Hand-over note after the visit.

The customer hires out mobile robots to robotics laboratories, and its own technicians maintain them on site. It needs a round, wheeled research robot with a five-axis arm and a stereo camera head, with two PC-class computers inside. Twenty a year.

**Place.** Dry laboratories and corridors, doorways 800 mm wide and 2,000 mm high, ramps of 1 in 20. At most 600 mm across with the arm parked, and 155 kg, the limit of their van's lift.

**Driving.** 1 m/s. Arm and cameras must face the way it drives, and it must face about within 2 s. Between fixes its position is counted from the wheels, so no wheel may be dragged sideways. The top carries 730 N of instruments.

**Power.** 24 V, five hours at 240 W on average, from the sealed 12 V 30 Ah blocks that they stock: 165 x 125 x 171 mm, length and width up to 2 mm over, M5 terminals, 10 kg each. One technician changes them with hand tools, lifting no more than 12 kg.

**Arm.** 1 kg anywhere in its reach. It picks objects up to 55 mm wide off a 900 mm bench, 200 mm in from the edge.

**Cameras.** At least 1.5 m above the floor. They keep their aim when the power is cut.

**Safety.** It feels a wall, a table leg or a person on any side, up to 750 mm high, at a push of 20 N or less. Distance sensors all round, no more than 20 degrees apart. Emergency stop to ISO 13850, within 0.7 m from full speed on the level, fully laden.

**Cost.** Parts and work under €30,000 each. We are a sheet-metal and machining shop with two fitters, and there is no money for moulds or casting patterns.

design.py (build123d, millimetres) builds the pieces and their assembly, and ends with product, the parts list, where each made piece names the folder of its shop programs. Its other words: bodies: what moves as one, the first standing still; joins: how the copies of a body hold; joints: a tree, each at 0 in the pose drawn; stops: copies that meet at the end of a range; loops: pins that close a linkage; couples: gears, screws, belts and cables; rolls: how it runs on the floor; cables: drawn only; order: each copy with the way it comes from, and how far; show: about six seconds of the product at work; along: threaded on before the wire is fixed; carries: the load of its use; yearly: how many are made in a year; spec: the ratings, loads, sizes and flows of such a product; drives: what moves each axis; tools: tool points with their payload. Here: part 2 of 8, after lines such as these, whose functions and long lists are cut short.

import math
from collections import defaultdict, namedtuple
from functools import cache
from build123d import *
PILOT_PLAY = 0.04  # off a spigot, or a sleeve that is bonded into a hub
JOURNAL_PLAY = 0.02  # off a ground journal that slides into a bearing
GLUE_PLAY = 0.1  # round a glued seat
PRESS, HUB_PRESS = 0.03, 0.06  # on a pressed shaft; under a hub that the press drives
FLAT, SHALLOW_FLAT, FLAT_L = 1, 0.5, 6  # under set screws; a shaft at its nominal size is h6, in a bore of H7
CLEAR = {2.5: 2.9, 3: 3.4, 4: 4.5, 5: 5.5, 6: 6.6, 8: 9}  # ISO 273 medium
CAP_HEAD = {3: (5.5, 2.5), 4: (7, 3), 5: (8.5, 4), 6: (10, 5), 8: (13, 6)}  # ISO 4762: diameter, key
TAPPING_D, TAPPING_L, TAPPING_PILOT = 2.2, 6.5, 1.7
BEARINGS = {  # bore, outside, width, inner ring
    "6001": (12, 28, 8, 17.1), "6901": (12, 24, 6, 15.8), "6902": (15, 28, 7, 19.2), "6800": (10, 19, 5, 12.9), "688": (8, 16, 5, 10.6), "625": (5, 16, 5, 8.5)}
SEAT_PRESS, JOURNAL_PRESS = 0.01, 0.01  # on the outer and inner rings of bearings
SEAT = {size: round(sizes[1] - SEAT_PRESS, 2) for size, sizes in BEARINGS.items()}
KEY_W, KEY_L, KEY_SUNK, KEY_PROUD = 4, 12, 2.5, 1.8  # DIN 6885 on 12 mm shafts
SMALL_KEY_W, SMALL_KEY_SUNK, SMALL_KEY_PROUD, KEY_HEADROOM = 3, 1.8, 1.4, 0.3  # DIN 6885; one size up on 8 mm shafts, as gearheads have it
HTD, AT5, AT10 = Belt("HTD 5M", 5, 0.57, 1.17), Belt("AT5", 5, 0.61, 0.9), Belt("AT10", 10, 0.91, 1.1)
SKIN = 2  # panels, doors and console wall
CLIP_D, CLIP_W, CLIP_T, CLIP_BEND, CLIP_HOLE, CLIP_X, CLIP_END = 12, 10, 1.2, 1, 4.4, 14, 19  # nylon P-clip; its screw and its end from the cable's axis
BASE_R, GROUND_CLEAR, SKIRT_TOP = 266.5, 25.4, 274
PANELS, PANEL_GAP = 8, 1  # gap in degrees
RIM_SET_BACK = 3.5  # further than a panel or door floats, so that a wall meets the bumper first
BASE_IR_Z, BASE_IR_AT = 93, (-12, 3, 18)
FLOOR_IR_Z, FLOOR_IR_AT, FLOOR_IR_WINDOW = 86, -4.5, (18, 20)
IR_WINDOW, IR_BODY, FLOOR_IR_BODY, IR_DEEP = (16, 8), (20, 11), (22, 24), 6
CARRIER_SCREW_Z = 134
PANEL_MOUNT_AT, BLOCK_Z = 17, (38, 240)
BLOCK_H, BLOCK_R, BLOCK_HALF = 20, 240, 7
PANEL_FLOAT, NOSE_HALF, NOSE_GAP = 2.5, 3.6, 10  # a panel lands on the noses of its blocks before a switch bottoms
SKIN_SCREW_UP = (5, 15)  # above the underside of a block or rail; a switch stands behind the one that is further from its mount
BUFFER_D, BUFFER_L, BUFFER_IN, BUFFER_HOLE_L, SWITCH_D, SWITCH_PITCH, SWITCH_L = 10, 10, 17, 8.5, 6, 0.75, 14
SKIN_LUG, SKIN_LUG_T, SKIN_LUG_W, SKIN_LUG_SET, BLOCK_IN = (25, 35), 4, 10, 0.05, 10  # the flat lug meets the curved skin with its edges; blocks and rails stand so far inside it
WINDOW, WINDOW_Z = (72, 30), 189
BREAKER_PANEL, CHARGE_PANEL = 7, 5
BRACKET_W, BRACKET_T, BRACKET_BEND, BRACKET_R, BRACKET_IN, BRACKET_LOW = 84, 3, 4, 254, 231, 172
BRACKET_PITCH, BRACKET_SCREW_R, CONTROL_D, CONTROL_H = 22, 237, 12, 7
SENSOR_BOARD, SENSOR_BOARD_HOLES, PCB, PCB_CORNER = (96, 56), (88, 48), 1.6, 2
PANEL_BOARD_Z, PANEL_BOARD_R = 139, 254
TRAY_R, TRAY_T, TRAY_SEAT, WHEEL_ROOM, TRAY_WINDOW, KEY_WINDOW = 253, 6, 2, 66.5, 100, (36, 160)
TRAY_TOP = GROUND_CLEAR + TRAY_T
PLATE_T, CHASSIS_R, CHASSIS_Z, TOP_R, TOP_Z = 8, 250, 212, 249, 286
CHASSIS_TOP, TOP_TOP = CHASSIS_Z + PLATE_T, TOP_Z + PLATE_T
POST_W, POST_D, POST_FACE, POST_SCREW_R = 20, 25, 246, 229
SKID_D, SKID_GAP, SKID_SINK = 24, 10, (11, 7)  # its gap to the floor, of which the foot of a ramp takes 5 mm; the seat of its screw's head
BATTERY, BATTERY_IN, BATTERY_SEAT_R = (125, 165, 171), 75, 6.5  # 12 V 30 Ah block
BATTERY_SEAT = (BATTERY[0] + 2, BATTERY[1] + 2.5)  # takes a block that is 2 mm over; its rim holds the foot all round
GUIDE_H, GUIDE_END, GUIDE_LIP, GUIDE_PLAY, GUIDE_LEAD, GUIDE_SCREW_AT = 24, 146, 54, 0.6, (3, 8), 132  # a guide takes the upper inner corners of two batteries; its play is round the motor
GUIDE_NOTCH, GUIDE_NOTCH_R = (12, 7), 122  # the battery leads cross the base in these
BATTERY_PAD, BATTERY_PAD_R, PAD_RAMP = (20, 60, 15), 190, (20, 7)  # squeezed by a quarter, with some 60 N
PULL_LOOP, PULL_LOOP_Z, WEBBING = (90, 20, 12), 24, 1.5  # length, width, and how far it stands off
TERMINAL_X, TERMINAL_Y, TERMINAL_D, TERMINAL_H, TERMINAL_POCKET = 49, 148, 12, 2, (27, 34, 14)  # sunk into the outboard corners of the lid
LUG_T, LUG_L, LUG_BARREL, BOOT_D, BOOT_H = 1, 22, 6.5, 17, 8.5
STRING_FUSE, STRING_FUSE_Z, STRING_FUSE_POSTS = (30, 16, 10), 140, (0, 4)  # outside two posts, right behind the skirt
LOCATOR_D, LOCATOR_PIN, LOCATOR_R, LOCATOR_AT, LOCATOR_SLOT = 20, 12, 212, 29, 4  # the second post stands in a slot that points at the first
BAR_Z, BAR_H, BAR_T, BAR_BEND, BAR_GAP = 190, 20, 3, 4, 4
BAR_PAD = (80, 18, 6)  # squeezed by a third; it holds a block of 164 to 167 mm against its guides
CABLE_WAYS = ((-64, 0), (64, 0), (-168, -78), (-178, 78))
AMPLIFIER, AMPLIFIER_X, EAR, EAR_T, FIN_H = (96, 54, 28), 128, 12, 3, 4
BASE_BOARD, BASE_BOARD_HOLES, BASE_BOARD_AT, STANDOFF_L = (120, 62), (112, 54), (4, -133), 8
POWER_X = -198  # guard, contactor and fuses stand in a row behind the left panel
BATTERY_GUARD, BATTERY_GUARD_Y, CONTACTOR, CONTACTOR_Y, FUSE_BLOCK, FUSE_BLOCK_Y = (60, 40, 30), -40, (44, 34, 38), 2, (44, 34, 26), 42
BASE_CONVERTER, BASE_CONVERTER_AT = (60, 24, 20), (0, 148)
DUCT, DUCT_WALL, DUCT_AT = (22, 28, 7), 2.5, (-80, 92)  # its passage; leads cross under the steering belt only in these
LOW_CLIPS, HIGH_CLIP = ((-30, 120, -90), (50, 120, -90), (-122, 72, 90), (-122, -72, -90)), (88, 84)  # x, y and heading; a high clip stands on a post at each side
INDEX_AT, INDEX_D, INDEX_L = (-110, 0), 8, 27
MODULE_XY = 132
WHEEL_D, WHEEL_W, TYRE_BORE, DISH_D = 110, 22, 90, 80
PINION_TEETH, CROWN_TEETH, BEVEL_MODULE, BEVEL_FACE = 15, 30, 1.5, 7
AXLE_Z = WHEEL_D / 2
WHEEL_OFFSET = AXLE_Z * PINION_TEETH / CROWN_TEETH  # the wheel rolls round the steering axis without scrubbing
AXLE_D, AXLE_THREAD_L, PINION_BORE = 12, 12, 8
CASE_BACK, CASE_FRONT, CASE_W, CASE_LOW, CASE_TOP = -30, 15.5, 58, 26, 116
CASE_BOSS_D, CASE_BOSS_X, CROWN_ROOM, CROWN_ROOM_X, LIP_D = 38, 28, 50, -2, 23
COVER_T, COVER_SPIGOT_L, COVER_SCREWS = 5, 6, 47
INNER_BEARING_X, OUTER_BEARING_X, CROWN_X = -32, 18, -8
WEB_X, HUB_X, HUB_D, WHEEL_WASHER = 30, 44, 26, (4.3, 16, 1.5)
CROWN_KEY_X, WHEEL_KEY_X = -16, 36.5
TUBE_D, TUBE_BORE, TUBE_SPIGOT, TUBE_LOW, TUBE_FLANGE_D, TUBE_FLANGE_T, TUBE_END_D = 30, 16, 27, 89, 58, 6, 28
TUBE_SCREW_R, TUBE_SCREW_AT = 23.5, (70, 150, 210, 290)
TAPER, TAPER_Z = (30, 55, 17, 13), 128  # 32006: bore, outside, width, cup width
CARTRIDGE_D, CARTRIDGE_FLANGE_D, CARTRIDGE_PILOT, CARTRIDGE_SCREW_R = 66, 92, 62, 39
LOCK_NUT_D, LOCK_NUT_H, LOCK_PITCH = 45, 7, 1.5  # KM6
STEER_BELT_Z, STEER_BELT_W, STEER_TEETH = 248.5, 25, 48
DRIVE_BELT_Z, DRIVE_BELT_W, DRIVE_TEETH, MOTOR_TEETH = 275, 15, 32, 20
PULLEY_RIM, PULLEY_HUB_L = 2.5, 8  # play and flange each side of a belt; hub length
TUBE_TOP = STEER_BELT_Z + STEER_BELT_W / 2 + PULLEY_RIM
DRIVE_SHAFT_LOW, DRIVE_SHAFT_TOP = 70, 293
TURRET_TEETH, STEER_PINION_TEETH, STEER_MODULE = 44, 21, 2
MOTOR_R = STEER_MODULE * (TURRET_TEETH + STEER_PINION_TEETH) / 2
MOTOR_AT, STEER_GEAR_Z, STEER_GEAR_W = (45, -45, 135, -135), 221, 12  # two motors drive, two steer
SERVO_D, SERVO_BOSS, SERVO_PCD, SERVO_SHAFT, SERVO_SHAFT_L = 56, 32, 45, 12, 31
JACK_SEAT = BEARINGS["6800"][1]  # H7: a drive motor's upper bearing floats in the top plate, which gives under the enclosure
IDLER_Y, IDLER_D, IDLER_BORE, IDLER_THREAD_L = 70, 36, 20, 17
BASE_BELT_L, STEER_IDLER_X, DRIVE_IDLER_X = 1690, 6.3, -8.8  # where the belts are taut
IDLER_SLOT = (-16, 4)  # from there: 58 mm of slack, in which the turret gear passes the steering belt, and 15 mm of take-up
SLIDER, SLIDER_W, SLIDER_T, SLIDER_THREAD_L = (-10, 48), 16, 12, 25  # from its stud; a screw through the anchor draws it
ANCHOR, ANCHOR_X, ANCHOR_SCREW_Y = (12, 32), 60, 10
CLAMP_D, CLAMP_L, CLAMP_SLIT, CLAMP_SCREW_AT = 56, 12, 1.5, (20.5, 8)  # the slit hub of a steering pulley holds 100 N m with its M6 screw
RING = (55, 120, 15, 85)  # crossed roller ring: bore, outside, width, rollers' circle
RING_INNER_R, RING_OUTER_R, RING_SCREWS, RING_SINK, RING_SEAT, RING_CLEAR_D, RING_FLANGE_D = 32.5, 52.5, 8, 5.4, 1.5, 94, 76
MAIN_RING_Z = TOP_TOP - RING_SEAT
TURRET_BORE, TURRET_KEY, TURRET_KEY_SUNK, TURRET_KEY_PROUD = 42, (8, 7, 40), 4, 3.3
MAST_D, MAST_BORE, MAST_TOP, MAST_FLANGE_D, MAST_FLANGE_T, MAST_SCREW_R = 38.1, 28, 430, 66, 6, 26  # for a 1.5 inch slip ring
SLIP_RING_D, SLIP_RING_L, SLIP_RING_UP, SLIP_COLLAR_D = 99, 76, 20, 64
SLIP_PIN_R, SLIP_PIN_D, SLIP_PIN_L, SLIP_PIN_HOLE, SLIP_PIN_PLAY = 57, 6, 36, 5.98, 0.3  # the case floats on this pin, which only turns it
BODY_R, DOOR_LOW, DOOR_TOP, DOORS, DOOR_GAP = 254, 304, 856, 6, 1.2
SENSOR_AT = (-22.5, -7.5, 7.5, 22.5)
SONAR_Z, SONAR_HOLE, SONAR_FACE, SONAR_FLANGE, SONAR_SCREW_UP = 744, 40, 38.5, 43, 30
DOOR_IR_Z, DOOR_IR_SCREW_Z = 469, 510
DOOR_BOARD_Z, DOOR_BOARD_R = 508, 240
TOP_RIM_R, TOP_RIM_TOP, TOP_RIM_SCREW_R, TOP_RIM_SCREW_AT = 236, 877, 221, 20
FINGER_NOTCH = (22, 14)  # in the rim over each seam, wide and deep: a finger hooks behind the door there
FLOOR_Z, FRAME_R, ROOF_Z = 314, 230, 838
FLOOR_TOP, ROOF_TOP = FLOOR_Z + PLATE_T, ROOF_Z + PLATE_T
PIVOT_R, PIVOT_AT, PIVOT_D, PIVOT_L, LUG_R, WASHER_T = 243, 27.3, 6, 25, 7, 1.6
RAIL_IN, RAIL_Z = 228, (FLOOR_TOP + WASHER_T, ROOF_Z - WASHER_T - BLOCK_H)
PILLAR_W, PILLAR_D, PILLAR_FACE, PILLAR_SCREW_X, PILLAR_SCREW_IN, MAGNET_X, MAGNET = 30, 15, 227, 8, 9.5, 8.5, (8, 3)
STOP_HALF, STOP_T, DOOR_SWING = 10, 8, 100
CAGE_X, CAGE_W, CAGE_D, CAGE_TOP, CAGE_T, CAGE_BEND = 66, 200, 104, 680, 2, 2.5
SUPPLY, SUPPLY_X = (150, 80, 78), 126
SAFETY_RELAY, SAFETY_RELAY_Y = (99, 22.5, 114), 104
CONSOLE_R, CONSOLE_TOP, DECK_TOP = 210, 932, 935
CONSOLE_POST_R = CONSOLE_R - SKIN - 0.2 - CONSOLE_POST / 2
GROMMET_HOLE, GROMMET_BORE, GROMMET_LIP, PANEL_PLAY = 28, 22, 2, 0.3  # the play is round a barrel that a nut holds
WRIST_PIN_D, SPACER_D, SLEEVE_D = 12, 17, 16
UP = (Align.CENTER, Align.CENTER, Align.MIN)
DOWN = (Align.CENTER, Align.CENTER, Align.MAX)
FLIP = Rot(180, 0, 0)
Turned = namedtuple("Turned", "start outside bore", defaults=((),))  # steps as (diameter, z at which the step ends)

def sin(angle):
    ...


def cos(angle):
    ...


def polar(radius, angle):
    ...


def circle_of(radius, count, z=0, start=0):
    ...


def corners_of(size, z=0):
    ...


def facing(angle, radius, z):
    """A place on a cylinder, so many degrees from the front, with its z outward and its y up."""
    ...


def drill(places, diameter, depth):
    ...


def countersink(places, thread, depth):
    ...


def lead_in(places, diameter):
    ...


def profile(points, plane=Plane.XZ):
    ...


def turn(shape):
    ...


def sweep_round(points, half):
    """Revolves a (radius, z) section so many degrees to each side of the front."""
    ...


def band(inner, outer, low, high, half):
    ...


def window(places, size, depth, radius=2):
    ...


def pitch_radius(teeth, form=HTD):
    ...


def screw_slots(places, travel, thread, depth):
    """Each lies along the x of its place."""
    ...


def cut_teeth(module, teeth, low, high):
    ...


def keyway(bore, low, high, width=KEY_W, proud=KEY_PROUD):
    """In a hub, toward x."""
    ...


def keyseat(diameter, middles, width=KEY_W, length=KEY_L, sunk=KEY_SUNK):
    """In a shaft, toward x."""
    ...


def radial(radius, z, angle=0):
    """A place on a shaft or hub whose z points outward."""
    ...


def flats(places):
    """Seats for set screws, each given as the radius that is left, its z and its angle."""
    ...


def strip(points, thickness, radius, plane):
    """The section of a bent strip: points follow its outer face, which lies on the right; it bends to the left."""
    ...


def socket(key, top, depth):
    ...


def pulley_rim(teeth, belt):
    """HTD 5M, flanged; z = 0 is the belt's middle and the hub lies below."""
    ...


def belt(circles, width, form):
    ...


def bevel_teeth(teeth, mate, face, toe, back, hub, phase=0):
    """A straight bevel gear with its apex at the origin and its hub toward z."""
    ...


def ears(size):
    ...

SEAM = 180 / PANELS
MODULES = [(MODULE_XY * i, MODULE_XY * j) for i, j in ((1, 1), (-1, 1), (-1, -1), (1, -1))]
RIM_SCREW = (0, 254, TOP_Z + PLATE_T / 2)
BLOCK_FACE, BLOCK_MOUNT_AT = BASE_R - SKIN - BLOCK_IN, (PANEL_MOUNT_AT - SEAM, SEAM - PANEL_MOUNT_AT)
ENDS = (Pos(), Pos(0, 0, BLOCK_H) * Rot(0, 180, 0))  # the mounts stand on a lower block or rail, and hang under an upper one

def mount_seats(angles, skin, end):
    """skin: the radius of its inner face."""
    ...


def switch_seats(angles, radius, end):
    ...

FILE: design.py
@cache
def make_bumper_block():
    with BuildPart() as block:
        band(BLOCK_R, BASE_R - SKIN - PANEL_FLOAT, 0, BLOCK_H, NOSE_HALF)
        with Locations((0, -BASE_R, 0)):
            Box(NOSE_GAP, 2 * (BASE_R - BLOCK_FACE + 1), BLOCK_H, align=UP, mode=Mode.SUBTRACT)
        band(BLOCK_R, BLOCK_FACE, 0, BLOCK_H, BLOCK_HALF)
        with Locations((0, -POST_FACE, 0)):
            Box(POST_W + 0.6, POST_D, BLOCK_H, align=(Align.CENTER, Align.MIN, Align.MIN), mode=Mode.SUBTRACT)
        drill([facing(0, BLOCK_FACE + 1, BLOCK_H / 2)], CLEAR[4], 20)
        drill(mount_seats(BLOCK_MOUNT_AT, BASE_R - SKIN, ENDS[0]), 3, BUFFER_HOLE_L)
        drill(switch_seats(BLOCK_MOUNT_AT, BLOCK_FACE + 1, ENDS[0]), SWITCH_D, 20)
    return block.part


SKIN_LUG_SCREW = Pos(0, BUFFER_IN - SKIN_LUG_SET, 0) * FLIP


@cache
def make_skin_lug():
    shelf, leg = SKIN_LUG
    with BuildPart() as lug:  # origin: the angle's outer corner
        with BuildSketch(Plane.YZ):
            Polygon((0, 0), (shelf, 0), (shelf, SKIN_LUG_T), (SKIN_LUG_T, SKIN_LUG_T), (SKIN_LUG_T, leg), (0, leg), align=None)
        extrude(amount=SKIN_LUG_W / 2, both=True)
        drill([SKIN_LUG_SCREW], CLEAR[3], SKIN_LUG_T)
        drill([facing(0, 0, SKIN_LUG_T + BUFFER_L + BLOCK_H - up) for up in SKIN_SCREW_UP], 3, SKIN_LUG_T)
    return lug.part


@cache
def make_buffer(thread=3, stud=6):
    with BuildPart() as buffer:
        Cylinder(BUFFER_D / 2, BUFFER_L, align=UP)
        Cylinder(thread / 2, stud, align=DOWN)
        drill([Pos(0, 0, BUFFER_L)], thread, 5)
    return buffer.part


@cache
def make_touch_switch():
    with BuildPart() as switch:  # z = 0 at the plunger's tip
        Cylinder(1.5, 3, align=DOWN)
        with Locations((0, 0, -3)):
            Cylinder(SWITCH_D / 2, SWITCH_L, align=DOWN)
    return switch.part


IR_SET = 0.3  # of a sensor's shoulder, inside the skin


@cache
def make_ir_sensor():
    with BuildPart() as sensor:
        Box(*IR_BODY, IR_DEEP, align=DOWN)
        with BuildSketch():
            RectangleRounded(IR_WINDOW[0] - 0.8, IR_WINDOW[1] - 0.8, 2)
        extrude(amount=1)
        with GridLocations(8, 0, 2, 1):
            Cylinder(2.5, 2, align=UP)
    return sensor.part


@cache
def make_floor_sensor():
    with BuildPart() as sensor:
        Box(*FLOOR_IR_BODY, IR_DEEP, align=DOWN)
        with BuildSketch():
            RectangleRounded(FLOOR_IR_WINDOW[0] - 0.8, FLOOR_IR_WINDOW[1] - 0.8, 2)
        extrude(amount=2)
        with Locations(Pos(0, -4, 1) * Rot(-30, 0, 0)):  # its eyes look down at the floor
            Box(13, 8, 7, mode=Mode.SUBTRACT)
    return sensor.part


def pockets(places, body):
    """Seats that hold sensors against the skin, with a way for their leads."""
    with Locations(*[at * Pos(0, 0, -IR_DEEP) for at in places]):
        Box(body[0] + 0.5, body[1] + 0.5, IR_DEEP + 3, align=UP, mode=Mode.SUBTRACT)
    drill(places, 7, 20)


def board_place(radius, z):
    """A sensor board faces the middle of the robot."""
    return facing(0, radius, z) * Rot(0, 180, 0)


def board_bosses(at, height):
    with Locations(*[at * p for p in corners_of(SENSOR_BOARD_HOLES)]):
        Cylinder(3, height, align=DOWN)
    drill([at * p for p in corners_of(SENSOR_BOARD_HOLES)], TAPPING_PILOT, 5.6)


def screw_bosses(places):
    with Locations(*[at * Pos(0, 0, -1) for at in places]):
        Cylinder(3.2, 5.5, align=DOWN)
    drill([at * Pos(0, 0, 1) for at in places], TAPPING_PILOT, 8)


@cache
def make_panel_carrier():
    skin, high = BASE_R - SKIN, SENSOR_BOARD[1] / 2
    with BuildPart() as carrier:
        band(skin - IR_DEEP - 2.5, skin, BASE_IR_Z - 8.5, BASE_IR_Z + 8.5, max(BASE_IR_AT) + 3)
        band(skin - IR_DEEP - 2.5, skin, FLOOR_IR_Z - 15, BASE_IR_Z, 3.2 - FLOOR_IR_AT)
        band(skin - 3, skin, BASE_IR_Z, PANEL_BOARD_Z + high, 11)
        board_bosses(board_place(PANEL_BOARD_R, PANEL_BOARD_Z), 5.8)
        screw_bosses([facing(FLOOR_IR_AT, skin, CARRIER_SCREW_Z)])
        window([facing(4, skin + 1, PANEL_BOARD_Z)], (38, 36), 8, 5)
        pockets([facing(a, skin - IR_SET, BASE_IR_Z) for a in BASE_IR_AT], IR_BODY)
        pockets([facing(FLOOR_IR_AT, skin - IR_SET, FLOOR_IR_Z)], FLOOR_IR_BODY)
    return carrier.part


CONTROL_SEATS = [Pos(k * BRACKET_PITCH, 0, 0) * facing(0, BRACKET_R + BRACKET_T, WINDOW_Z) for k in (-1, 0, 1)]
BRACKET_OUTLINE = [(-BRACKET_IN, CHASSIS_TOP + BRACKET_T), (-BRACKET_R - BRACKET_T, CHASSIS_TOP + BRACKET_T), (-BRACKET_R - BRACKET_T, BRACKET_LOW)]
BRACKET_SCREWS = [Pos(k * BRACKET_PITCH, -BRACKET_SCREW_R, CHASSIS_TOP + BRACKET_T) for k in (-1, 1)]


@cache
def make_switch_bracket():
    with BuildPart() as bracket:
        extrude(strip(BRACKET_OUTLINE, BRACKET_T, BRACKET_BEND, Plane.YZ), BRACKET_W / 2, both=True)
        drill(CONTROL_SEATS, CONTROL_D + PANEL_PLAY, BRACKET_T)
        drill(BRACKET_SCREWS, CLEAR[4], BRACKET_T)
    return bracket.part


@cache
def make_charge_plug():
    with BuildPart() as plug:
        turn(Turned(1 - CONTROL_H, [(CONTROL_D, 0), (16, 14), (14, 34), (9, 46)]))
    return plug.part


@cache
def make_charge_socket():
    with BuildPart() as part:
        turn(Turned(-18, [(CONTROL_D, 0), (17, CONTROL_H)], [(0, 1), (CONTROL_D, CONTROL_H)]))
    return part.part


# ================================================================ base frame
def post_points(z):
    return circle_of(POST_SCREW_R, PANELS, z, SEAM)


def quarters(place):
    return [Rot(0, 0, 90 * k) * place for k in range(4)]


@cache
def make_battery_tray():
    with BuildPart() as tray:
        with BuildSketch(Plane.XY.offset(GROUND_CLEAR)) as plan:
            Circle(TRAY_R)
            with Locations(*quarters(Pos(MODULE_XY, MODULE_XY) * Rot(0, 0, 45) * Pos(WHEEL_ROOM, 0))):
                SlotCenterToCenter(2 * WHEEL_ROOM, 2 * WHEEL_ROOM, mode=Mode.SUBTRACT)
            fillet([v for v in plan.vertices() if math.hypot(v.X, v.Y) > TRAY_R - 0.1 and min(abs(v.X), abs(v.Y)) > 1], 3)
            RectangleRounded(TRAY_WINDOW, TRAY_WINDOW, 15, mode=Mode.SUBTRACT)  # air for the motors
            RectangleRounded(*KEY_WINDOW, 8, mode=Mode.SUBTRACT)  # a key reaches the steering belt's idlers
        extrude(amount=TRAY_T)
        with BuildSketch(Plane.XY.offset(TRAY_TOP)):
            with Locations(*quarters(Pos(0, BATTERY_IN + BATTERY_SEAT[1] / 2))):
                RectangleRounded(*BATTERY_SEAT, BATTERY_SEAT_R)
        extrude(amount=-TRAY_SEAT, mode=Mode.SUBTRACT)
        drill(post_points(TRAY_TOP), CLEAR[6], TRAY_T)
    return tray.part


@cache
def make_skid():  # catches the robot when a push lifts two wheels
    low = Pos(0, 0, SKID_GAP) * FLIP
    with BuildPart() as skid:
        turn(Turned(SKID_GAP, [(SKID_D, GROUND_CLEAR)]))
        drill([low], CLEAR[6], GROUND_CLEAR - SKID_GAP)
        drill([low], *SKID_SINK)
    return skid.part


def post_bar(low, high):
    with Locations((0, -POST_FACE, low)):
        Box(POST_W, POST_D, high - low, align=(Align.CENTER, Align.MIN, Align.MIN))


STRING_FUSE_SEAT = facing(0, POST_FACE, STRING_FUSE_Z) * Rot(0, 0, 90)


@cache
def make_lower_post():
    with BuildPart() as post:
        post_bar(TRAY_TOP, CHASSIS_Z)
        drill([Pos(0, -POST_SCREW_R, CHASSIS_Z), Pos(0, -POST_SCREW_R, TRAY_TOP) * FLIP], 6, 22)
        drill([facing(0, POST_FACE, z) for z in (BLOCK_Z[0] + BLOCK_H / 2, BAR_Z)], 4, 12)
        drill([STRING_FUSE_SEAT * at * Pos(0, 0, -EAR_T) for at in ears(STRING_FUSE)], 4, 12)
    return post.part


@cache
def make_upper_post():
    with BuildPart() as post:
        post_bar(CHASSIS_TOP, TOP_Z)
        drill([Pos(0, -POST_SCREW_R, TOP_Z)], CLEAR[6], TOP_Z - CHASSIS_TOP)
        drill([facing(0, POST_FACE, BLOCK_Z[1] + BLOCK_H / 2)], 4, 12)
    return post.part


LOCATOR = Turned(CHASSIS_Z + 1, [(LOCATOR_PIN + PRESS, CHASSIS_TOP), (LOCATOR_D, TOP_Z - 1), (LOCATOR_PIN - JOURNAL_PLAY, TOP_TOP)])


@cache
def make_locating_post():  # brings the top plate's bearing seats over the chassis plate's
    with BuildPart() as post:
        turn(LOCATOR)
    return post.part


TERMINALS = [Pos(side * TERMINAL_X, -TERMINAL_Y, BATTERY[2] - TERMINAL_POCKET[2] + TERMINAL_H) * Rot(0, 0, 90 - 60 * side) for side in (-1, 1)]  # x: the way its lead leaves


@cache
def make_battery():
    wide, long, deep = TERMINAL_POCKET
    with BuildPart() as battery:  # origin: middle of the lower edge that goes in first
        with BuildSketch():
            with Locations((0, -BATTERY[1] / 2)):
                RectangleRounded(*BATTERY[:2], 7)
        extrude(amount=BATTERY[2])
        window([Pos(side * BATTERY[0] / 2, -BATTERY[1], BATTERY[2]) for side in (-1, 1)], (2 * wide, 2 * long), deep, 4)
        with Locations(*TERMINALS):
            Cylinder(TERMINAL_D / 2, TERMINAL_H, align=DOWN)
        drill(TERMINALS, 5, 9)
    return battery.part


@cache
def make_battery_lug():
    with BuildPart() as lug:
        with BuildSketch():
            Circle(5)
            Rectangle(LUG_L / 2, LUG_BARREL - 1, align=(Align.MIN, Align.CENTER))
            Circle(CLEAR[5] / 2, mode=Mode.SUBTRACT)
        extrude(amount=LUG_T)
        with Locations(Pos(LUG_L / 2 - 2, 0, LUG_BARREL / 2 - 0.5) * Rot(0, 90, 0)):
            Cylinder(LUG_BARREL / 2, LUG_L / 2 - 2, align=UP)
    return lug.part


@cache
def make_terminal_boot():
    head = CAP_HEAD[5][0]
    with BuildPart() as boot:  # it grips the screw's head
        turn(Turned(-1, [(BOOT_D, BOOT_H)], [(TERMINAL_D + 1, LUG_T + 0.5), (head - 0.2, LUG_T + 5), (0, BOOT_H)]))
        Box(BOOT_D, LUG_BARREL, 2 * LUG_T + 1, align=(Align.MIN, Align.CENTER, Align.CENTER), mode=Mode.SUBTRACT)
    return boot.part


@cache
def make_pull_loop():
    length, width, high = PULL_LOOP
    half = [(length / 4, high), (length / 3, WEBBING), (length / 2, WEBBING), (length / 2, 0), (length / 3 - 1, 0), (length / 4 - 1, high - WEBBING)]
    with BuildPart() as pull:
        extrude(profile(half + [(-x, z) for x, z in half[::-1]]), width / 2, both=True)
    return pull.part


@cache
def make_battery_pad():
    wide, long, high = BATTERY_PAD
    with BuildPart() as pad:  # the battery runs in under its ramp
        extrude(profile([(-long / 2, 0), (-long / 2, high - PAD_RAMP[1]), (PAD_RAMP[0] - long / 2, high), (long / 2, high), (long / 2, 0)][::-1], Plane.YZ), wide / 2, both=True)
    return pad.part


GUIDE_SIDE = BATTERY_SEAT[0] / 2
GUIDE_SCREWS = [Pos(*xy, CHASSIS_Z) for middle in [(GUIDE_SIDE + BATTERY_IN) / 2] for xy in ((middle, GUIDE_SCREW_AT), (GUIDE_SCREW_AT, middle))]


@cache
def make_battery_guide():
    half = [(GUIDE_LIP, GUIDE_LIP), (GUIDE_LIP, BATTERY_IN), (GUIDE_SIDE, BATTERY_IN), (GUIDE_SIDE, GUIDE_END - GUIDE_LEAD[1]), (GUIDE_SIDE + GUIDE_LEAD[0], GUIDE_END), (BATTERY_IN, GUIDE_END), (BATTERY_IN, BATTERY_IN + 12)]
    with BuildPart() as guide:
        with BuildSketch(Plane.XY.offset(CHASSIS_Z)) as plan:
            Polygon(*half[::-1], *[(y, x) for x, y in half[1:]], align=None)
            fillet([v for v in plan.vertices() if math.dist(sorted((v.X, v.Y)), half[2]) < 0.01], BATTERY_SEAT_R)
            with Locations(polar(MOTOR_R, 45)):
                Circle(SERVO_D / 2 + GUIDE_PLAY, mode=Mode.SUBTRACT)
        extrude(amount=-GUIDE_H)
        with Locations(Rot(0, 0, 45) * Pos(GUIDE_NOTCH_R, 0, CHASSIS_Z)):
            Box(GUIDE_NOTCH[0], GUIDE_END, GUIDE_NOTCH[1], align=DOWN, mode=Mode.SUBTRACT)
        drill(GUIDE_SCREWS, CLEAR[4], GUIDE_H)
    return guide.part


@cache
def make_bar_pad():
    with BuildPart() as pad:
        Box(*BAR_PAD, align=UP)
    return pad.part


def bar_outline():
    """The battery bar's outer face: across the battery, and on to the posts at both sides."""
    front, face = BATTERY_IN + BATTERY[1] + BAR_GAP + BAR_T, POST_FACE + BAR_T
    knee = (face - front * cos(SEAM)) / sin(SEAM)
    end = (face * sin(SEAM) + POST_W / 2 * cos(SEAM), POST_W / 2 * sin(SEAM) - face * cos(SEAM))
    return [(-end[0], end[1]), (-knee, -front), (knee, -front), end]


BAR_SCREWS = [facing(side * SEAM, POST_FACE + BAR_T, BAR_Z) for side in (-1, 1)]


@cache
def make_battery_bar():
    with BuildPart() as bar:
        extrude(strip(bar_outline(), BAR_T, BAR_BEND, Plane.XY.offset(BAR_Z)), BAR_H / 2, both=True)
        drill(BAR_SCREWS, CLEAR[4], BAR_T)
    return bar.part


MOTOR_SEATS = [Pos(*polar(MOTOR_R, a), CHASSIS_Z) * Rot(0, 0, a) for a in MOTOR_AT]
STEER_SLIDERS = [Pos(STEER_IDLER_X, side * IDLER_Y, CHASSIS_TOP) for side in (1, -1)]  # x: the way that tightens the belt
DRIVE_SLIDERS = [Pos(DRIVE_IDLER_X, side * IDLER_Y, TOP_TOP) * Rot(0, 0, 180) for side in (1, -1)]
ANCHOR_SCREWS = [Pos(ANCHOR_X, side * ANCHOR_SCREW_Y) for side in (-1, 1)]
AMPLIFIER_SEATS = [Pos(side * AMPLIFIER_X, 0, CHASSIS_TOP) * Rot(0, 0, -90 * side) for side in (1, -1)]  # for the drive motors, and the steering motors
BASE_UNITS = {name: (size, Pos(*xy, CHASSIS_TOP)) for name, size, xy in (
    ("Battery guard", BATTERY_GUARD, (POWER_X, BATTERY_GUARD_Y)), ("Contactor", CONTACTOR, (POWER_X, CONTACTOR_Y)), ("Fuse block", FUSE_BLOCK, (POWER_X, FUSE_BLOCK_Y)), ("Base converter", BASE_CONVERTER, BASE_CONVERTER_AT))}
DUCT_SEATS = [Pos(DUCT_AT[0], side * DUCT_AT[1], CHASSIS_TOP) for side in (1, -1)]
DUCT_BODY = (DUCT[0] + 2 * DUCT_WALL, DUCT[1], DUCT[2] + DUCT_WALL)
CLIP_SEATS = [Pos(x, y, CHASSIS_TOP) * Rot(0, 0, angle) for x, y, angle in LOW_CLIPS]
CLIP_POSTS = [Pos(HIGH_CLIP[0] + CLIP_X, side * HIGH_CLIP[1], CHASSIS_TOP) for side in (1, -1)]


@cache
def make_cable_duct():
    with BuildPart() as duct:
        Box(*DUCT_BODY, align=UP)
        with BuildSketch():
            SlotOverall(DUCT_BODY[0] + 2 * EAR, EAR)
        extrude(amount=EAR_T)
        Box(*DUCT, align=UP, mode=Mode.SUBTRACT)
        drill(ears(DUCT_BODY), CLEAR[4], EAR_T)
    return duct.part


def idler_seats(sliders):
    screw_slots([at * Pos(sum(IDLER_SLOT) / 2, 0) for at in sliders], IDLER_SLOT[1] - IDLER_SLOT[0], 8, PLATE_T)
    drill([at * screw for at in sliders for screw in ANCHOR_SCREWS], 4, PLATE_T)


@cache
def make_chassis_plate():
    top = Pos(0, 0, CHASSIS_TOP)
    with BuildPart() as plate:
        with Locations((0, 0, CHASSIS_Z)):
            Cylinder(CHASSIS_R, PLATE_T, align=UP)
        drill([Pos(x, y) * top for x, y in MODULES], CARTRIDGE_PILOT, PLATE_T)
        drill([Pos(x, y) * at for x, y in MODULES for at in circle_of(CARTRIDGE_SCREW_R, 4, CHASSIS_TOP)], CLEAR[5], PLATE_T)
        drill([seat * Pos(0, 0, PLATE_T) for seat in MOTOR_SEATS], SERVO_BOSS, PLATE_T)
        countersink([seat * at for seat in MOTOR_SEATS for at in circle_of(SERVO_PCD / 2, 4, PLATE_T, 45)], 5, PLATE_T)
        drill([top], MAST_D, PLATE_T)
        drill(circle_of(MAST_SCREW_R, 4, CHASSIS_TOP), 4, PLATE_T)
        drill(post_points(CHASSIS_TOP), CLEAR[6], PLATE_T)
        idler_seats(STEER_SLIDERS)
        drill([at * Pos(0, 0, PLATE_T) for screw in GUIDE_SCREWS for at in quarters(screw)], 4, PLATE_T)
        drill(circle_of(LOCATOR_R, 2, CHASSIS_TOP, LOCATOR_AT), LOCATOR_PIN, PLATE_T)
        lead_in(circle_of(LOCATOR_R, 2, CHASSIS_TOP, LOCATOR_AT), LOCATOR_PIN)
        drill([Pos(x, y) * top for x, y in CABLE_WAYS], GROMMET_HOLE, PLATE_T)
        seats = [seat * at for seat in AMPLIFIER_SEATS for at in ears(AMPLIFIER)] + [seat * at for size, seat in BASE_UNITS.values() for at in ears(size)]
        drill([at * Pos(0, 0, -EAR_T) for at in seats + [seat * at for seat in DUCT_SEATS for at in ears(DUCT_BODY)]], 4, PLATE_T)
        drill([seat * Pos(CLIP_X, 0) for seat in CLIP_SEATS] + CLIP_POSTS, 4, PLATE_T)
        drill([Rot(0, 0, 2 * SEAM * k) * at * Pos(0, 0, -BRACKET_T) for k in (BREAKER_PANEL, CHARGE_PANEL) for at in BRACKET_SCREWS], 4, PLATE_T)
        drill([Pos(*BASE_BOARD_AT) * at for at in corners_of(BASE_BOARD_HOLES, CHASSIS_TOP)], 3, PLATE_T)
    return plate.part


@cache
def make_top_plate():
    top = Pos(0, 0, TOP_TOP)
    with BuildPart() as plate:
        with Locations((0, 0, TOP_Z)):
            Cylinder(TOP_R, PLATE_T, align=UP)
        drill([top], RING_CLEAR_D, PLATE_T)
        drill([top], RING[1], RING_SEAT)
        drill(circle_of(RING_OUTER_R, RING_SCREWS, TOP_TOP, 22.5), 5, PLATE_T)
        drill([Pos(x, y) * top for x, y in MODULES], 64, PLATE_T)
        drill([seat * Pos(0, 0, TOP_TOP - CHASSIS_Z) for seat in MOTOR_SEATS[:2]], JACK_SEAT, PLATE_T)
        lead_in([seat * Pos(0, 0, TOP_Z - CHASSIS_Z) * FLIP for seat in MOTOR_SEATS[:2]], JACK_SEAT)
        idler_seats(DRIVE_SLIDERS)
        first, second = circle_of(LOCATOR_R, 2, TOP_TOP, LOCATOR_AT)
        drill([first], LOCATOR_PIN, PLATE_T)
        with BuildSketch(Plane(second)):
            SlotCenterToCenter(LOCATOR_SLOT, LOCATOR_PIN, LOCATOR_AT)
        extrude(amount=-PLATE_T, mode=Mode.SUBTRACT)
        drill(post_points(TOP_TOP), CLEAR[6], PLATE_T)
        drill([Pos(*INDEX_AT) * top], INDEX_D, PLATE_T)
        drill([facing(2 * SEAM * k, TOP_R, RIM_SCREW[2]) for k in range(PANELS)], 3, 9)
        window(quarters(Pos(0, 195, TOP_TOP)), (110, 50), PLATE_T, 15)  # air, and reach for the fuses
    return plate.part


# ================================================================ wheel module
AXLE = Pos(0, 0, AXLE_Z) * Rot(0, 90, 0) * Rot(0, 0, 180)  # z along the axle, x up
TUBE_SCREWS = [Pos(*polar(TUBE_SCREW_R, a)) for a in TUBE_SCREW_AT]

@cache
def make_gear_case():
    with BuildPart() as case:
        with Locations((CASE_BACK, 0, CASE_LOW)):
            Box(CASE_FRONT - CASE_BACK, CASE_W, CASE_TOP - CASE_LOW, align=(Align.MIN, Align.CENTER, Align.MIN))
        with Locations(AXLE * Pos(0, 0, CASE_FRONT)):
            Cylinder(CASE_BOSS_D / 2, CASE_BOSS_X - CASE_FRONT, align=UP)
        back = AXLE * Pos(0, 0, CASE_BACK) * FLIP
        drill([back], CROWN_ROOM, CROWN_ROOM_X - CASE_BACK)
        drill([back], SEAT["6001"], OUTER_BEARING_X + BEARINGS["6001"][2] - CASE_BACK)
        drill([back], LIP_D, CASE_BOSS_X - CASE_BACK)
        lead_in([back], CROWN_ROOM)
        drill([back * at for at in corners_of((COVER_SCREWS,) * 2)], 4, 10)
        drill([Pos(0, 0, CASE_TOP)], TUBE_SPIGOT, CASE_TOP - AXLE_Z - 11)
        lead_in([Pos(0, 0, CASE_TOP)], TUBE_SPIGOT)
        drill([at * Pos(0, 0, CASE_TOP) for at in TUBE_SCREWS], 5, 13)
    return case.part


@cache
def make_case_cover():
    spigot = COVER_SPIGOT_L
    with BuildPart() as cover:
        with BuildSketch():
            RectangleRounded(CASE_W, CASE_W, 5)
        extrude(amount=-COVER_T)
        Cylinder((CROWN_ROOM - PILOT_PLAY) / 2, spigot, align=UP)
        drill([Pos(0, 0, spigot)], *BEARINGS["6001"][1:3])
        lead_in([Pos(0, 0, spigot)], BEARINGS["6001"][1])
        drill([Pos(0, 0, spigot)], LIP_D, spigot + COVER_T)
        drill(corners_of((COVER_SCREWS,) * 2), CLEAR[4], COVER_T)
    return cover.part


AXLE_SHAPE = Turned(INNER_BEARING_X, [(AXLE_D + JOURNAL_PRESS, CROWN_X), (15, OUTER_BEARING_X), (AXLE_D, HUB_X - 0.5)])


@cache
def make_axle():
    with BuildPart() as axle:
        turn(AXLE_SHAPE)
        keyseat(AXLE_D, (CROWN_KEY_X, WHEEL_KEY_X))
        drill([Pos(0, 0, HUB_X - 0.5)], 4, AXLE_THREAD_L)
    return axle.part


WHEEL_HUB = Turned(WHEEL_OFFSET - WHEEL_W / 2, [(TYRE_BORE - GLUE_PLAY, WHEEL_OFFSET + WHEEL_W / 2), (HUB_D, HUB_X)], [(DISH_D, WEB_X), (AXLE_D, HUB_X)])


@cache
def make_wheel_hub():
    with BuildPart() as hub:
        turn(WHEEL_HUB)
        keyway(AXLE_D, WEB_X, HUB_X)
    return hub.part


@cache
def make_tyre():
    with BuildPart() as tyre:
        Cylinder(WHEEL_D / 2, WHEEL_W)
        fillet(tyre.edges().filter_by(GeomType.CIRCLE), 4)
        Cylinder(TYRE_BORE / 2, WHEEL_W, mode=Mode.SUBTRACT)
    return tyre.part


PINION_SCREW_Z, PINION_KEY_Z = TUBE_LOW - AXLE_Z - 4.5, TUBE_LOW - KEY_L / 2 - 3


@cache
def make_bevel_pinion():
    with BuildPart() as gear:
        bevel_teeth(PINION_TEETH, CROWN_TEETH, BEVEL_FACE, 17, TUBE_LOW - AXLE_Z, 16, 180)
        Cylinder(PINION_BORE / 2, 80, mode=Mode.SUBTRACT)
        keyway(PINION_BORE, 0, TUBE_LOW - AXLE_Z, SMALL_KEY_W, SMALL_KEY_PROUD)
        drill([radial(8, PINION_SCREW_Z, 90)], 4, 8)
    return gear.part


@cache
def make_crown_gear():
    back = -INNER_BEARING_X - BEARINGS["6001"][2]
    with BuildPart() as gear:
        bevel_teeth(CROWN_TEETH, PINION_TEETH, BEVEL_FACE, -CROWN_X, back - 1, 24, 180 / CROWN_TEETH)
        with Locations((0, 0, back)):
            Cylinder(SPACER_D / 2, 1, align=DOWN)
        Cylinder(AXLE_D / 2, 80, mode=Mode.SUBTRACT)
        keyway(AXLE_D, 0, back)
    return gear.part


LOCK_THREAD = (CHASSIS_Z - 1, CHASSIS_Z + LOCK_NUT_H + 2)
STEERING_TUBE = Turned(
    TUBE_LOW,
    [(TUBE_SPIGOT - PILOT_PLAY, CASE_TOP), (TUBE_FLANGE_D, CASE_TOP + TUBE_FLANGE_T), (37, TAPER_Z), (TUBE_D + PRESS, TAPER_Z + TAPER[2]), (TUBE_D, LOCK_THREAD[1]), (TUBE_END_D, TUBE_TOP)],
    [(SEAT["6901"], TUBE_LOW + BEARINGS["6901"][2]), (TUBE_BORE + 3, TUBE_TOP - BEARINGS["6901"][2]), (SEAT["6901"], TUBE_TOP)])


@cache
def make_steering_tube():
    with BuildPart() as tube:
        turn(STEERING_TUBE)
        drill([at * Pos(0, 0, CASE_TOP + TUBE_FLANGE_T) for at in TUBE_SCREWS], CLEAR[5], TUBE_FLANGE_T)
    return tube.part


DRIVE_SHAFT = Turned(DRIVE_SHAFT_LOW + 2, [(PINION_BORE, TUBE_LOW), (AXLE_D + JOURNAL_PRESS, DRIVE_SHAFT_TOP)])
HUB_SCREW_OFF = DRIVE_BELT_W / 2 + PULLEY_RIM + PULLEY_HUB_L / 2  # from the drive belt's middle
DRIVE_FLATS = [(PINION_BORE / 2 - SHALLOW_FLAT, AXLE_Z + PINION_SCREW_Z, 90), (AXLE_D / 2 - FLAT, DRIVE_BELT_Z + HUB_SCREW_OFF, 180)]


@cache
def make_drive_shaft():
    with BuildPart() as shaft:
        turn(DRIVE_SHAFT)
        flats(DRIVE_FLATS)
        keyseat(PINION_BORE, [PINION_KEY_Z], SMALL_KEY_W, KEY_L, SMALL_KEY_SUNK)
    return shaft.part


CARTRIDGE = Turned(
    TAPER_Z + 2,
    [(CARTRIDGE_D, CHASSIS_Z - PLATE_T), (CARTRIDGE_FLANGE_D, CHASSIS_Z), (CARTRIDGE_PILOT - PILOT_PLAY, CHASSIS_Z + 5)],
    [(TAPER[1] - 2 * SEAT_PRESS, TAPER_Z + TAPER[2]), (48, CHASSIS_Z - TAPER[2]), (TAPER[1] - 2 * SEAT_PRESS, CHASSIS_Z + 5)])


@cache
def make_cartridge():
    with BuildPart() as cartridge:
        turn(CARTRIDGE)
        drill(circle_of(CARTRIDGE_SCREW_R, 4, CHASSIS_Z), 5, PLATE_T)
    return cartridge.part


@cache
def make_lock_nut():
    with BuildPart() as nut:
        revolve(profile([(TUBE_D / 2, 0), (19, 0), (LOCK_NUT_D / 2, 2), (LOCK_NUT_D / 2, LOCK_NUT_H), (TUBE_D / 2, LOCK_NUT_H)]), Axis.Z)
        with PolarLocations(LOCK_NUT_D / 2, 4):
            Box(4, 5, LOCK_NUT_H, align=UP, mode=Mode.SUBTRACT)
    return nut.part


# ================================================================ base drives
STEER_IDLERS, DRIVE_IDLERS = ([(x, side * IDLER_Y, -IDLER_D / 2 - HTD.back - 0.02) for side in (1, -1)] for x in (STEER_IDLER_X, DRIVE_IDLER_X))
STEER_LOOP = [(*MODULES[k], pitch_radius(STEER_TEETH)) for k in (2, 3, 0, 1)] + [STEER_IDLERS[0], (0, 0, pitch_radius(STEER_TEETH)), STEER_IDLERS[1]]
DRIVE_LOOP = [(*xy, pitch_radius(DRIVE_TEETH)) for xy in MODULES] + [DRIVE_IDLERS[1], *[(*polar(MOTOR_R, a), pitch_radius(MOTOR_TEETH)) for a in MOTOR_AT[1::-1]], DRIVE_IDLERS[0]]


@cache
def make_steering_belt():
    return belt(STEER_LOOP, STEER_BELT_W, HTD)


@cache
def make_drive_belt():
    return belt(DRIVE_LOOP, DRIVE_BELT_W, HTD)


def stud_shape(reach, width, d=IDLER_BORE + 4, bore=IDLER_BORE):
    """It slides along a slot to tension its belt; reach: from its seat to the belt's middle."""
    return Turned(0, [(d, reach - width / 2 - 1), (bore - PILOT_PLAY, reach + width / 2 + 1)])


STEER_STUD, DRIVE_STUD = stud_shape(STEER_BELT_Z - CHASSIS_TOP - SLIDER_T, STEER_BELT_W), stud_shape(TOP_Z - DRIVE_BELT_Z, DRIVE_BELT_W)


def idler_stud(shape, thread=8, depth=IDLER_THREAD_L):
    with BuildPart() as stud:
        turn(shape)
        drill([FLIP], thread, depth)
    return stud.part


@cache
def make_steering_idler_stud():
    return idler_stud(STEER_STUD)


@cache
def make_drive_idler_stud():
    return idler_stud(DRIVE_STUD)


@cache
def make_idler_slider():
    with BuildPart() as slider:
        with BuildSketch():
            with Locations((sum(SLIDER) / 2, 0)):
                RectangleRounded(SLIDER[1] - SLIDER[0], SLIDER_W, 2)
        extrude(amount=SLIDER_T)
        drill([Pos(0, 0, SLIDER_T)], CLEAR[8], SLIDER_T)
        drill([radial(SLIDER[1], SLIDER_T / 2)], 5, SLIDER_THREAD_L)
    return slider.part


DRAW_SCREW = radial(ANCHOR_X + ANCHOR[0] / 2, SLIDER_T / 2)


@cache
def make_idler_anchor():
    with BuildPart() as anchor:
        with Locations((ANCHOR_X, 0)):
            Box(*ANCHOR, SLIDER_T, align=UP)
        drill([at * Pos(0, 0, SLIDER_T) for at in ANCHOR_SCREWS], CLEAR[4], SLIDER_T)
        drill([DRAW_SCREW], CLEAR[5], ANCHOR[0])
    return anchor.part


CLAMP_LOW = -STEER_BELT_W / 2 - PULLEY_RIM - CLAMP_L
CLAMP_SCREW = Pos(*CLAMP_SCREW_AT, CLAMP_LOW + (CLAMP_L - CLAMP_SLIT) / 2) * Rot(-90, 0, 0)
CLAMP_THREAD = CLAMP_SCREW * Pos(0, 0, -CLAMP_SCREW_AT[1] - CLAMP_SLIT / 2)


@cache
def make_clamp_pulley():
    corner, past = (Align.MIN, Align.MIN, Align.MIN), CLAMP_D / 2
    with BuildPart() as pulley:
        pulley_rim(STEER_TEETH, STEER_BELT_W)
        with Locations((0, 0, CLAMP_LOW)):
            Cylinder(CLAMP_D / 2, CLAMP_L, align=UP)
            Box(past, CLAMP_SLIT, CLAMP_L, align=(Align.MIN, Align.CENTER, Align.MIN), mode=Mode.SUBTRACT)
            with Locations((CLAMP_SCREW_AT[0] - CLEAR[5], CLAMP_SCREW_AT[1])):  # the seat of the screw's head
                Box(past, past, CLAMP_L, align=corner, mode=Mode.SUBTRACT)
            with Locations((0, -past, CLAMP_L - CLAMP_SLIT)):  # frees both jaws from the flange
                Box(past, CLAMP_D, CLAMP_SLIT, align=corner, mode=Mode.SUBTRACT)
        Cylinder(TUBE_END_D / 2, -2 * CLAMP_LOW, mode=Mode.SUBTRACT)
        drill([CLAMP_SCREW], CLEAR[6], CLAMP_SCREW_AT[1])
        drill([CLAMP_THREAD], 6, past)
    return pulley.part


@cache
def make_idler_core(width, bore=IDLER_BORE):
    with BuildPart() as core:
        turn(Turned(-width / 2 - 1, [(bore + 5, width / 2 + 1)], [(bore, width / 2 + 1)]))
    return core.part


@cache
def make_idler_roller(width, bore=IDLER_BORE, d=IDLER_D):
    with BuildPart() as roller:
        turn(Turned(-width / 2 - 0.7, [(d, width / 2 + 0.7)], [(bore + 5.1, width / 2 + 0.7)]))
    return roller.part


JACK_SCREW_Z, JACK_FLATS = CHASSIS_Z + 20, [(AXLE_D / 2 - FLAT, DRIVE_BELT_Z - HUB_SCREW_OFF, 90)]
JACK_SHAFT = Turned(CHASSIS_TOP + 2, [(24, CHASSIS_Z + SERVO_SHAFT_L + 7), (AXLE_D, TOP_Z), (BEARINGS["6800"][0] - JOURNAL_PLAY, TOP_Z + 6)], [(SERVO_SHAFT, CHASSIS_Z + SERVO_SHAFT_L + 1), (0, TOP_Z + 6)])


@cache
def make_jack_shaft():
    with BuildPart() as shaft:
        turn(JACK_SHAFT)
        flats(JACK_FLATS)
        drill([radial(12, JACK_SCREW_Z)], 5, 12)
    return shaft.part


STEER_GEAR_TOP = STEER_GEAR_Z + STEER_GEAR_W
STEER_PINION = Turned(STEER_GEAR_Z, [(STEER_MODULE * (STEER_PINION_TEETH + 2), STEER_GEAR_TOP), (24, STEER_GEAR_TOP + 10)], [(SERVO_SHAFT, STEER_GEAR_TOP + 10)])
TURRET_GEAR = Turned(STEER_GEAR_Z, [(STEER_MODULE * (TURRET_TEETH + 2), STEER_GEAR_TOP)], [(RING[0] - HUB_PRESS, STEER_GEAR_TOP)])


@cache
def make_steering_pinion():
    with BuildPart() as pinion:
        turn(STEER_PINION)
        keyway(SERVO_SHAFT, STEER_GEAR_Z, STEER_GEAR_TOP + 10)
        drill([radial(12, STEER_GEAR_TOP + 5, 90)], 5, 12)
        cut_teeth(STEER_MODULE, STEER_PINION_TEETH, STEER_GEAR_Z, STEER_GEAR_TOP)
    return pinion.part


@cache
def make_turret_gear():
    with BuildPart() as gear:
        turn(TURRET_GEAR)
        keyway(RING[0], STEER_GEAR_Z, STEER_GEAR_TOP, TURRET_KEY[0], TURRET_KEY_PROUD)
        cut_teeth(STEER_MODULE, TURRET_TEETH, STEER_GEAR_Z, STEER_GEAR_TOP)
    return gear.part


TURRET_SHAFT = Turned(STEER_GEAR_Z, [(RING[0], MAIN_RING_Z + RING[2]), (RING_FLANGE_D, FLOOR_Z)], [(TURRET_BORE, FLOOR_Z)])
TURRET_KEY_Z = STEER_GEAR_Z + 2 + TURRET_KEY[2] / 2


@cache
def make_turret_shaft():
    with BuildPart() as shaft:
        turn(TURRET_SHAFT)
        keyseat(RING[0], [TURRET_KEY_Z], TURRET_KEY[0], TURRET_KEY[2], TURRET_KEY_SUNK)
        drill(circle_of(RING_INNER_R, RING_SCREWS, FLOOR_Z, 22.5), CLEAR[5], FLOOR_Z - MAIN_RING_Z - RING[2])
    return shaft.part


MAST = Turned(CHASSIS_Z - MAST_FLANGE_T, [(MAST_FLANGE_D, CHASSIS_Z), (MAST_D - PILOT_PLAY, MAST_TOP)], [(MAST_BORE, MAST_TOP)])


@cache
def make_mast():
    with BuildPart() as mast:
        turn(MAST)
        drill(circle_of(MAST_SCREW_R, 4, CHASSIS_Z), CLEAR[4], MAST_FLANGE_T)
    return mast.part


@cache
def make_slip_ring_core():
    with BuildPart() as core:
        turn(Turned(-3, [(SLIP_COLLAR_D, -0.1), (60, SLIP_RING_L + 0.1), (SLIP_COLLAR_D, SLIP_RING_L + 10)], [(MAST_D, SLIP_RING_L + 10)]))  # its collars carry the case's bearings
        drill([radial(SLIP_COLLAR_D / 2, SLIP_RING_L + 5)], 4, SLIP_COLLAR_D / 2)
    return core.part


@cache
def make_slip_ring_case():
    with BuildPart() as case:
        turn(Turned(0, [(SLIP_RING_D, SLIP_RING_L)], [(60.1, SLIP_RING_L)]))
        with Locations((0, SLIP_PIN_R - 3, 0)):
            Box(16, 18, 2, align=UP)  # the forked tab that turns it
        with BuildSketch():
            with Locations((0, SLIP_PIN_R + 3)):
                SlotCenterToCenter(10, SLIP_PIN_D + SLIP_PIN_PLAY, rotation=90)
        extrude(amount=2, mode=Mode.SUBTRACT)
    return case.part


# ================================================================ doors
DOOR_PITCH = 360 / DOORS
DOOR_SKIN = BODY_R - SKIN
RAIL_FACE = DOOR_SKIN - BLOCK_IN
PIVOT = Rot(0, 0, PIVOT_AT) * Pos(0, -PIVOT_R, 0)
CATCH = Rot(0, 0, -DOOR_PITCH / 2) * Pos(MAGNET_X, 0, 0) * facing(0, PILLAR_FACE, BLOCK_H / 2)
MOUNT_AT, STOP_AT = (SENSOR_AT[0], SENSOR_AT[3]), SENSOR_AT[1:3]


def door_points(angles, radius, ups, rails=RAIL_Z):
    return [facing(a, radius, z + up) for a in angles for z in rails for up in ups]


def sonar_screws(radius):
    return door_points(SENSOR_AT, radius, (-SONAR_SCREW_UP, SONAR_SCREW_UP), [SONAR_Z])


def door_ir_screws(radius):
    return [facing(a, radius, DOOR_IR_SCREW_Z) for a in SENSOR_AT]


@cache
def make_door():
    out = BODY_R + 1
    with BuildPart() as door:
        band(DOOR_SKIN, BODY_R, DOOR_LOW, DOOR_TOP, (DOOR_PITCH - DOOR_GAP) / 2)
        drill([facing(a, out, SONAR_Z) for a in SENSOR_AT], SONAR_HOLE, 8)
        window([facing(a, out, DOOR_IR_Z) for a in SENSOR_AT], IR_WINDOW, 8)
        drill(sonar_screws(out) + door_ir_screws(out), 2.5, 8)
        drill(door_points(SENSOR_AT, out, SKIN_SCREW_UP), CLEAR[3], 8)
    return door.part


def door_rail(end):
    band(RAIL_IN, RAIL_FACE, 0, BLOCK_H, PIVOT_AT)
    with Locations(PIVOT):
        Cylinder(LUG_R, BLOCK_H, align=UP)
    with Locations(CATCH * Pos(2, 0, 0)):  # the pad that closes on the pillar
        Box(18, BLOCK_H, 8, align=UP)
    drill([CATCH * FLIP], MAGNET[0] + GLUE_PLAY, MAGNET[1])
    drill([PIVOT * Pos(0, 0, BLOCK_H)], PIVOT_D + 0.1, BLOCK_H)
    drill(mount_seats(MOUNT_AT, DOOR_SKIN, end), 3, BUFFER_HOLE_L)
    drill(switch_seats(MOUNT_AT, RAIL_FACE + 1, end), SWITCH_D, 20)


@cache
def make_door_rail():
    with BuildPart() as rail:
        door_rail(ENDS[0])
    return rail.part


@cache
def make_upper_door_rail():
    with BuildPart() as rail:
        door_rail(ENDS[1])
    return rail.part


@cache
def make_door_stop():  # stiffens the door and ends its float on the rail
    with BuildPart() as stop:
        band(DOOR_SKIN - STOP_T, DOOR_SKIN, 0, BLOCK_H, STOP_HALF)
        drill(door_points(STOP_AT, BODY_R, SKIN_SCREW_UP, [0]), 3, 14)
    return stop.part


@cache
def make_pivot_screw():
    with BuildPart() as screw:  # ISO 7379; z = 0 at its shoulder's seat
        turn(Turned(-9.5, [(5, -2.4), (3.86, 0), (PIVOT_D, PIVOT_L), (10, PIVOT_L + 4.5)]))
        socket(3, PIVOT_L + 4.5, 2.5)
    return screw.part


SONAR_SET, SONAR_DEEP = 1, 5


@cache
def make_sonar():
    with BuildPart() as sonar:
        face, flange = SONAR_FACE / 2, SONAR_FLANGE / 2
        revolve(profile([(0, -SONAR_DEEP - 8), (15, -SONAR_DEEP - 8), (15, -SONAR_DEEP), (flange, -SONAR_DEEP), (flange, 0), (face, 0), (face, 1.6), (face - 0.8, 2.4), (face - 1.8, 2.4), (face - 2, 2), (0, 2)]), Axis.Z)
    return sonar.part


@cache
def make_sonar_carrier():
    seats = [facing(a, DOOR_SKIN - SONAR_SET, SONAR_Z) for a in SENSOR_AT]
    with BuildPart() as carrier:
        with Locations(*[at * Pos(0, 0, 3) for at in seats]):
            Cylinder(SONAR_FLANGE / 2 + 2.5, SONAR_DEEP + 5, align=DOWN)
            Box(8, 2 * SONAR_SCREW_UP + 8, SONAR_DEEP + 4, align=DOWN)
        band(DOOR_SKIN - 4, DOOR_SKIN + 1, SONAR_Z - 8, SONAR_Z + 8, SENSOR_AT[3])
        Cylinder(DOOR_SKIN, DOOR_TOP, align=UP, mode=Mode.INTERSECT)
        drill([at * Pos(0, 0, 4) for at in seats], SONAR_FLANGE + 0.5, SONAR_DEEP + 4)
        drill(seats, 32, 12)
        drill(sonar_screws(BODY_R), TAPPING_PILOT, 12)
    return carrier.part


@cache
def make_door_carrier():
    with BuildPart() as carrier:
        band(DOOR_SKIN - IR_DEEP - 2.5, DOOR_SKIN, DOOR_IR_Z - 8.5, DOOR_IR_Z + 8.5, SENSOR_AT[3] + 3.2)
        band(DOOR_SKIN - 3, DOOR_SKIN, DOOR_IR_Z, DOOR_IR_SCREW_Z + 6, SENSOR_AT[3] + 1.5)
        band(DOOR_SKIN - 3, DOOR_SKIN, DOOR_IR_Z, DOOR_BOARD_Z + SENSOR_BOARD[1] / 2 + 1, 11.6)
        board_bosses(board_place(DOOR_BOARD_R, DOOR_BOARD_Z), 7)
        screw_bosses(door_ir_screws(DOOR_SKIN))
        window([facing(0, BODY_R, DOOR_BOARD_Z - 2)], (50, 42), 10, 5)
        window([facing(side * 16.5, BODY_R, DOOR_IR_SCREW_Z - 15) for side in (-1, 1)], (36, 24), 10, 5)
        pockets([facing(a, DOOR_SKIN - IR_SET, DOOR_IR_Z) for a in SENSOR_AT], IR_BODY)
    return carrier.part


TOP_RIM_SCREWS = [Rot(0, 0, side * TOP_RIM_SCREW_AT) * Pos(0, -TOP_RIM_SCREW_R, ROOF_TOP) * FLIP for side in (-1, 1)]


@cache
def make_top_rim():
    inner, edge, low, wall = CONSOLE_R + 0.5, BODY_R - RIM_SET_BACK, DOOR_TOP + 1.5, 2.5
    with BuildPart() as rim:
        sweep_round([(inner, ROOF_TOP), (inner + wall, ROOF_TOP), (inner + wall, TOP_RIM_TOP - wall), (TOP_RIM_R - 1, TOP_RIM_TOP - wall), (edge - 3.5, low), (edge, low), (edge, low + 1), (TOP_RIM_R, TOP_RIM_TOP), (inner, TOP_RIM_TOP)], DOOR_PITCH / 2 - 0.3)
        window([Rot(0, 0, side * DOOR_PITCH / 2) * Pos(0, -BODY_R, TOP_RIM_TOP) for side in (-1, 1)], (FINGER_NOTCH[0], 2 * FINGER_NOTCH[1]), TOP_RIM_TOP - DOOR_TOP, 5)
        with Locations(*[at * Pos(0, -2.5, 0) for at in TOP_RIM_SCREWS]):
            Box(8, 13, TOP_RIM_TOP - ROOF_TOP - 1, align=DOWN)
        drill(TOP_RIM_SCREWS, 2.3, 12)
    return rim.part


@cache
def make_rim_screw():
    with BuildPart() as screw:
        revolve(profile([(0, -16), (0.3, -16), (1.45, -13.7), (1.45, 0), (2.75, 0), (2.75, 1.4), (1.8, 2.4), (0, 2.4)]), Axis.Z)
    return screw.part


# ================================================================ enclosure frame
DOOR_TURNS = [Rot(0, 0, DOOR_PITCH * (k + 0.5)) for k in range(DOORS)]
PILLAR_TURNS = [Rot(0, 0, DOOR_PITCH * k) for k in range(DOORS)]
PILLAR_SCREWS = [Pos(side * PILLAR_SCREW_X, PILLAR_SCREW_IN - PILLAR_FACE, 0) for side in (-1, 1)]
CONSOLE_POSTS = [at * Pos(0, -CONSOLE_POST_R, 0) for at in PILLAR_TURNS]
SIDES = [Rot(0, 0, 0), Rot(0, 0, 180)]
SUPPLY_SEAT = Pos(SUPPLY_X, 0, FLOOR_TOP + CAGE_T) * Rot(0, 0, 90)
SAFETY_RELAY_SEAT = Pos(0, SAFETY_RELAY_Y, FLOOR_TOP)


def frame_plate(low):
    top = Pos(0, 0, low + PLATE_T)
    with BuildSketch(Plane.XY.offset(low)) as plan:
        Circle(FRAME_R)
        with Locations(*[at * PIVOT * Pos(0, LUG_R) for at in DOOR_TURNS]):
            SlotCenterToCenter(2 * LUG_R, 2 * LUG_R, rotation=90)
    extrude(plan.sketch, PLATE_T)
    drill([at * PIVOT * top for at in DOOR_TURNS], 5, PLATE_T)
    drill([at * p * top for at in PILLAR_TURNS for p in PILLAR_SCREWS], CLEAR[5], PLATE_T)
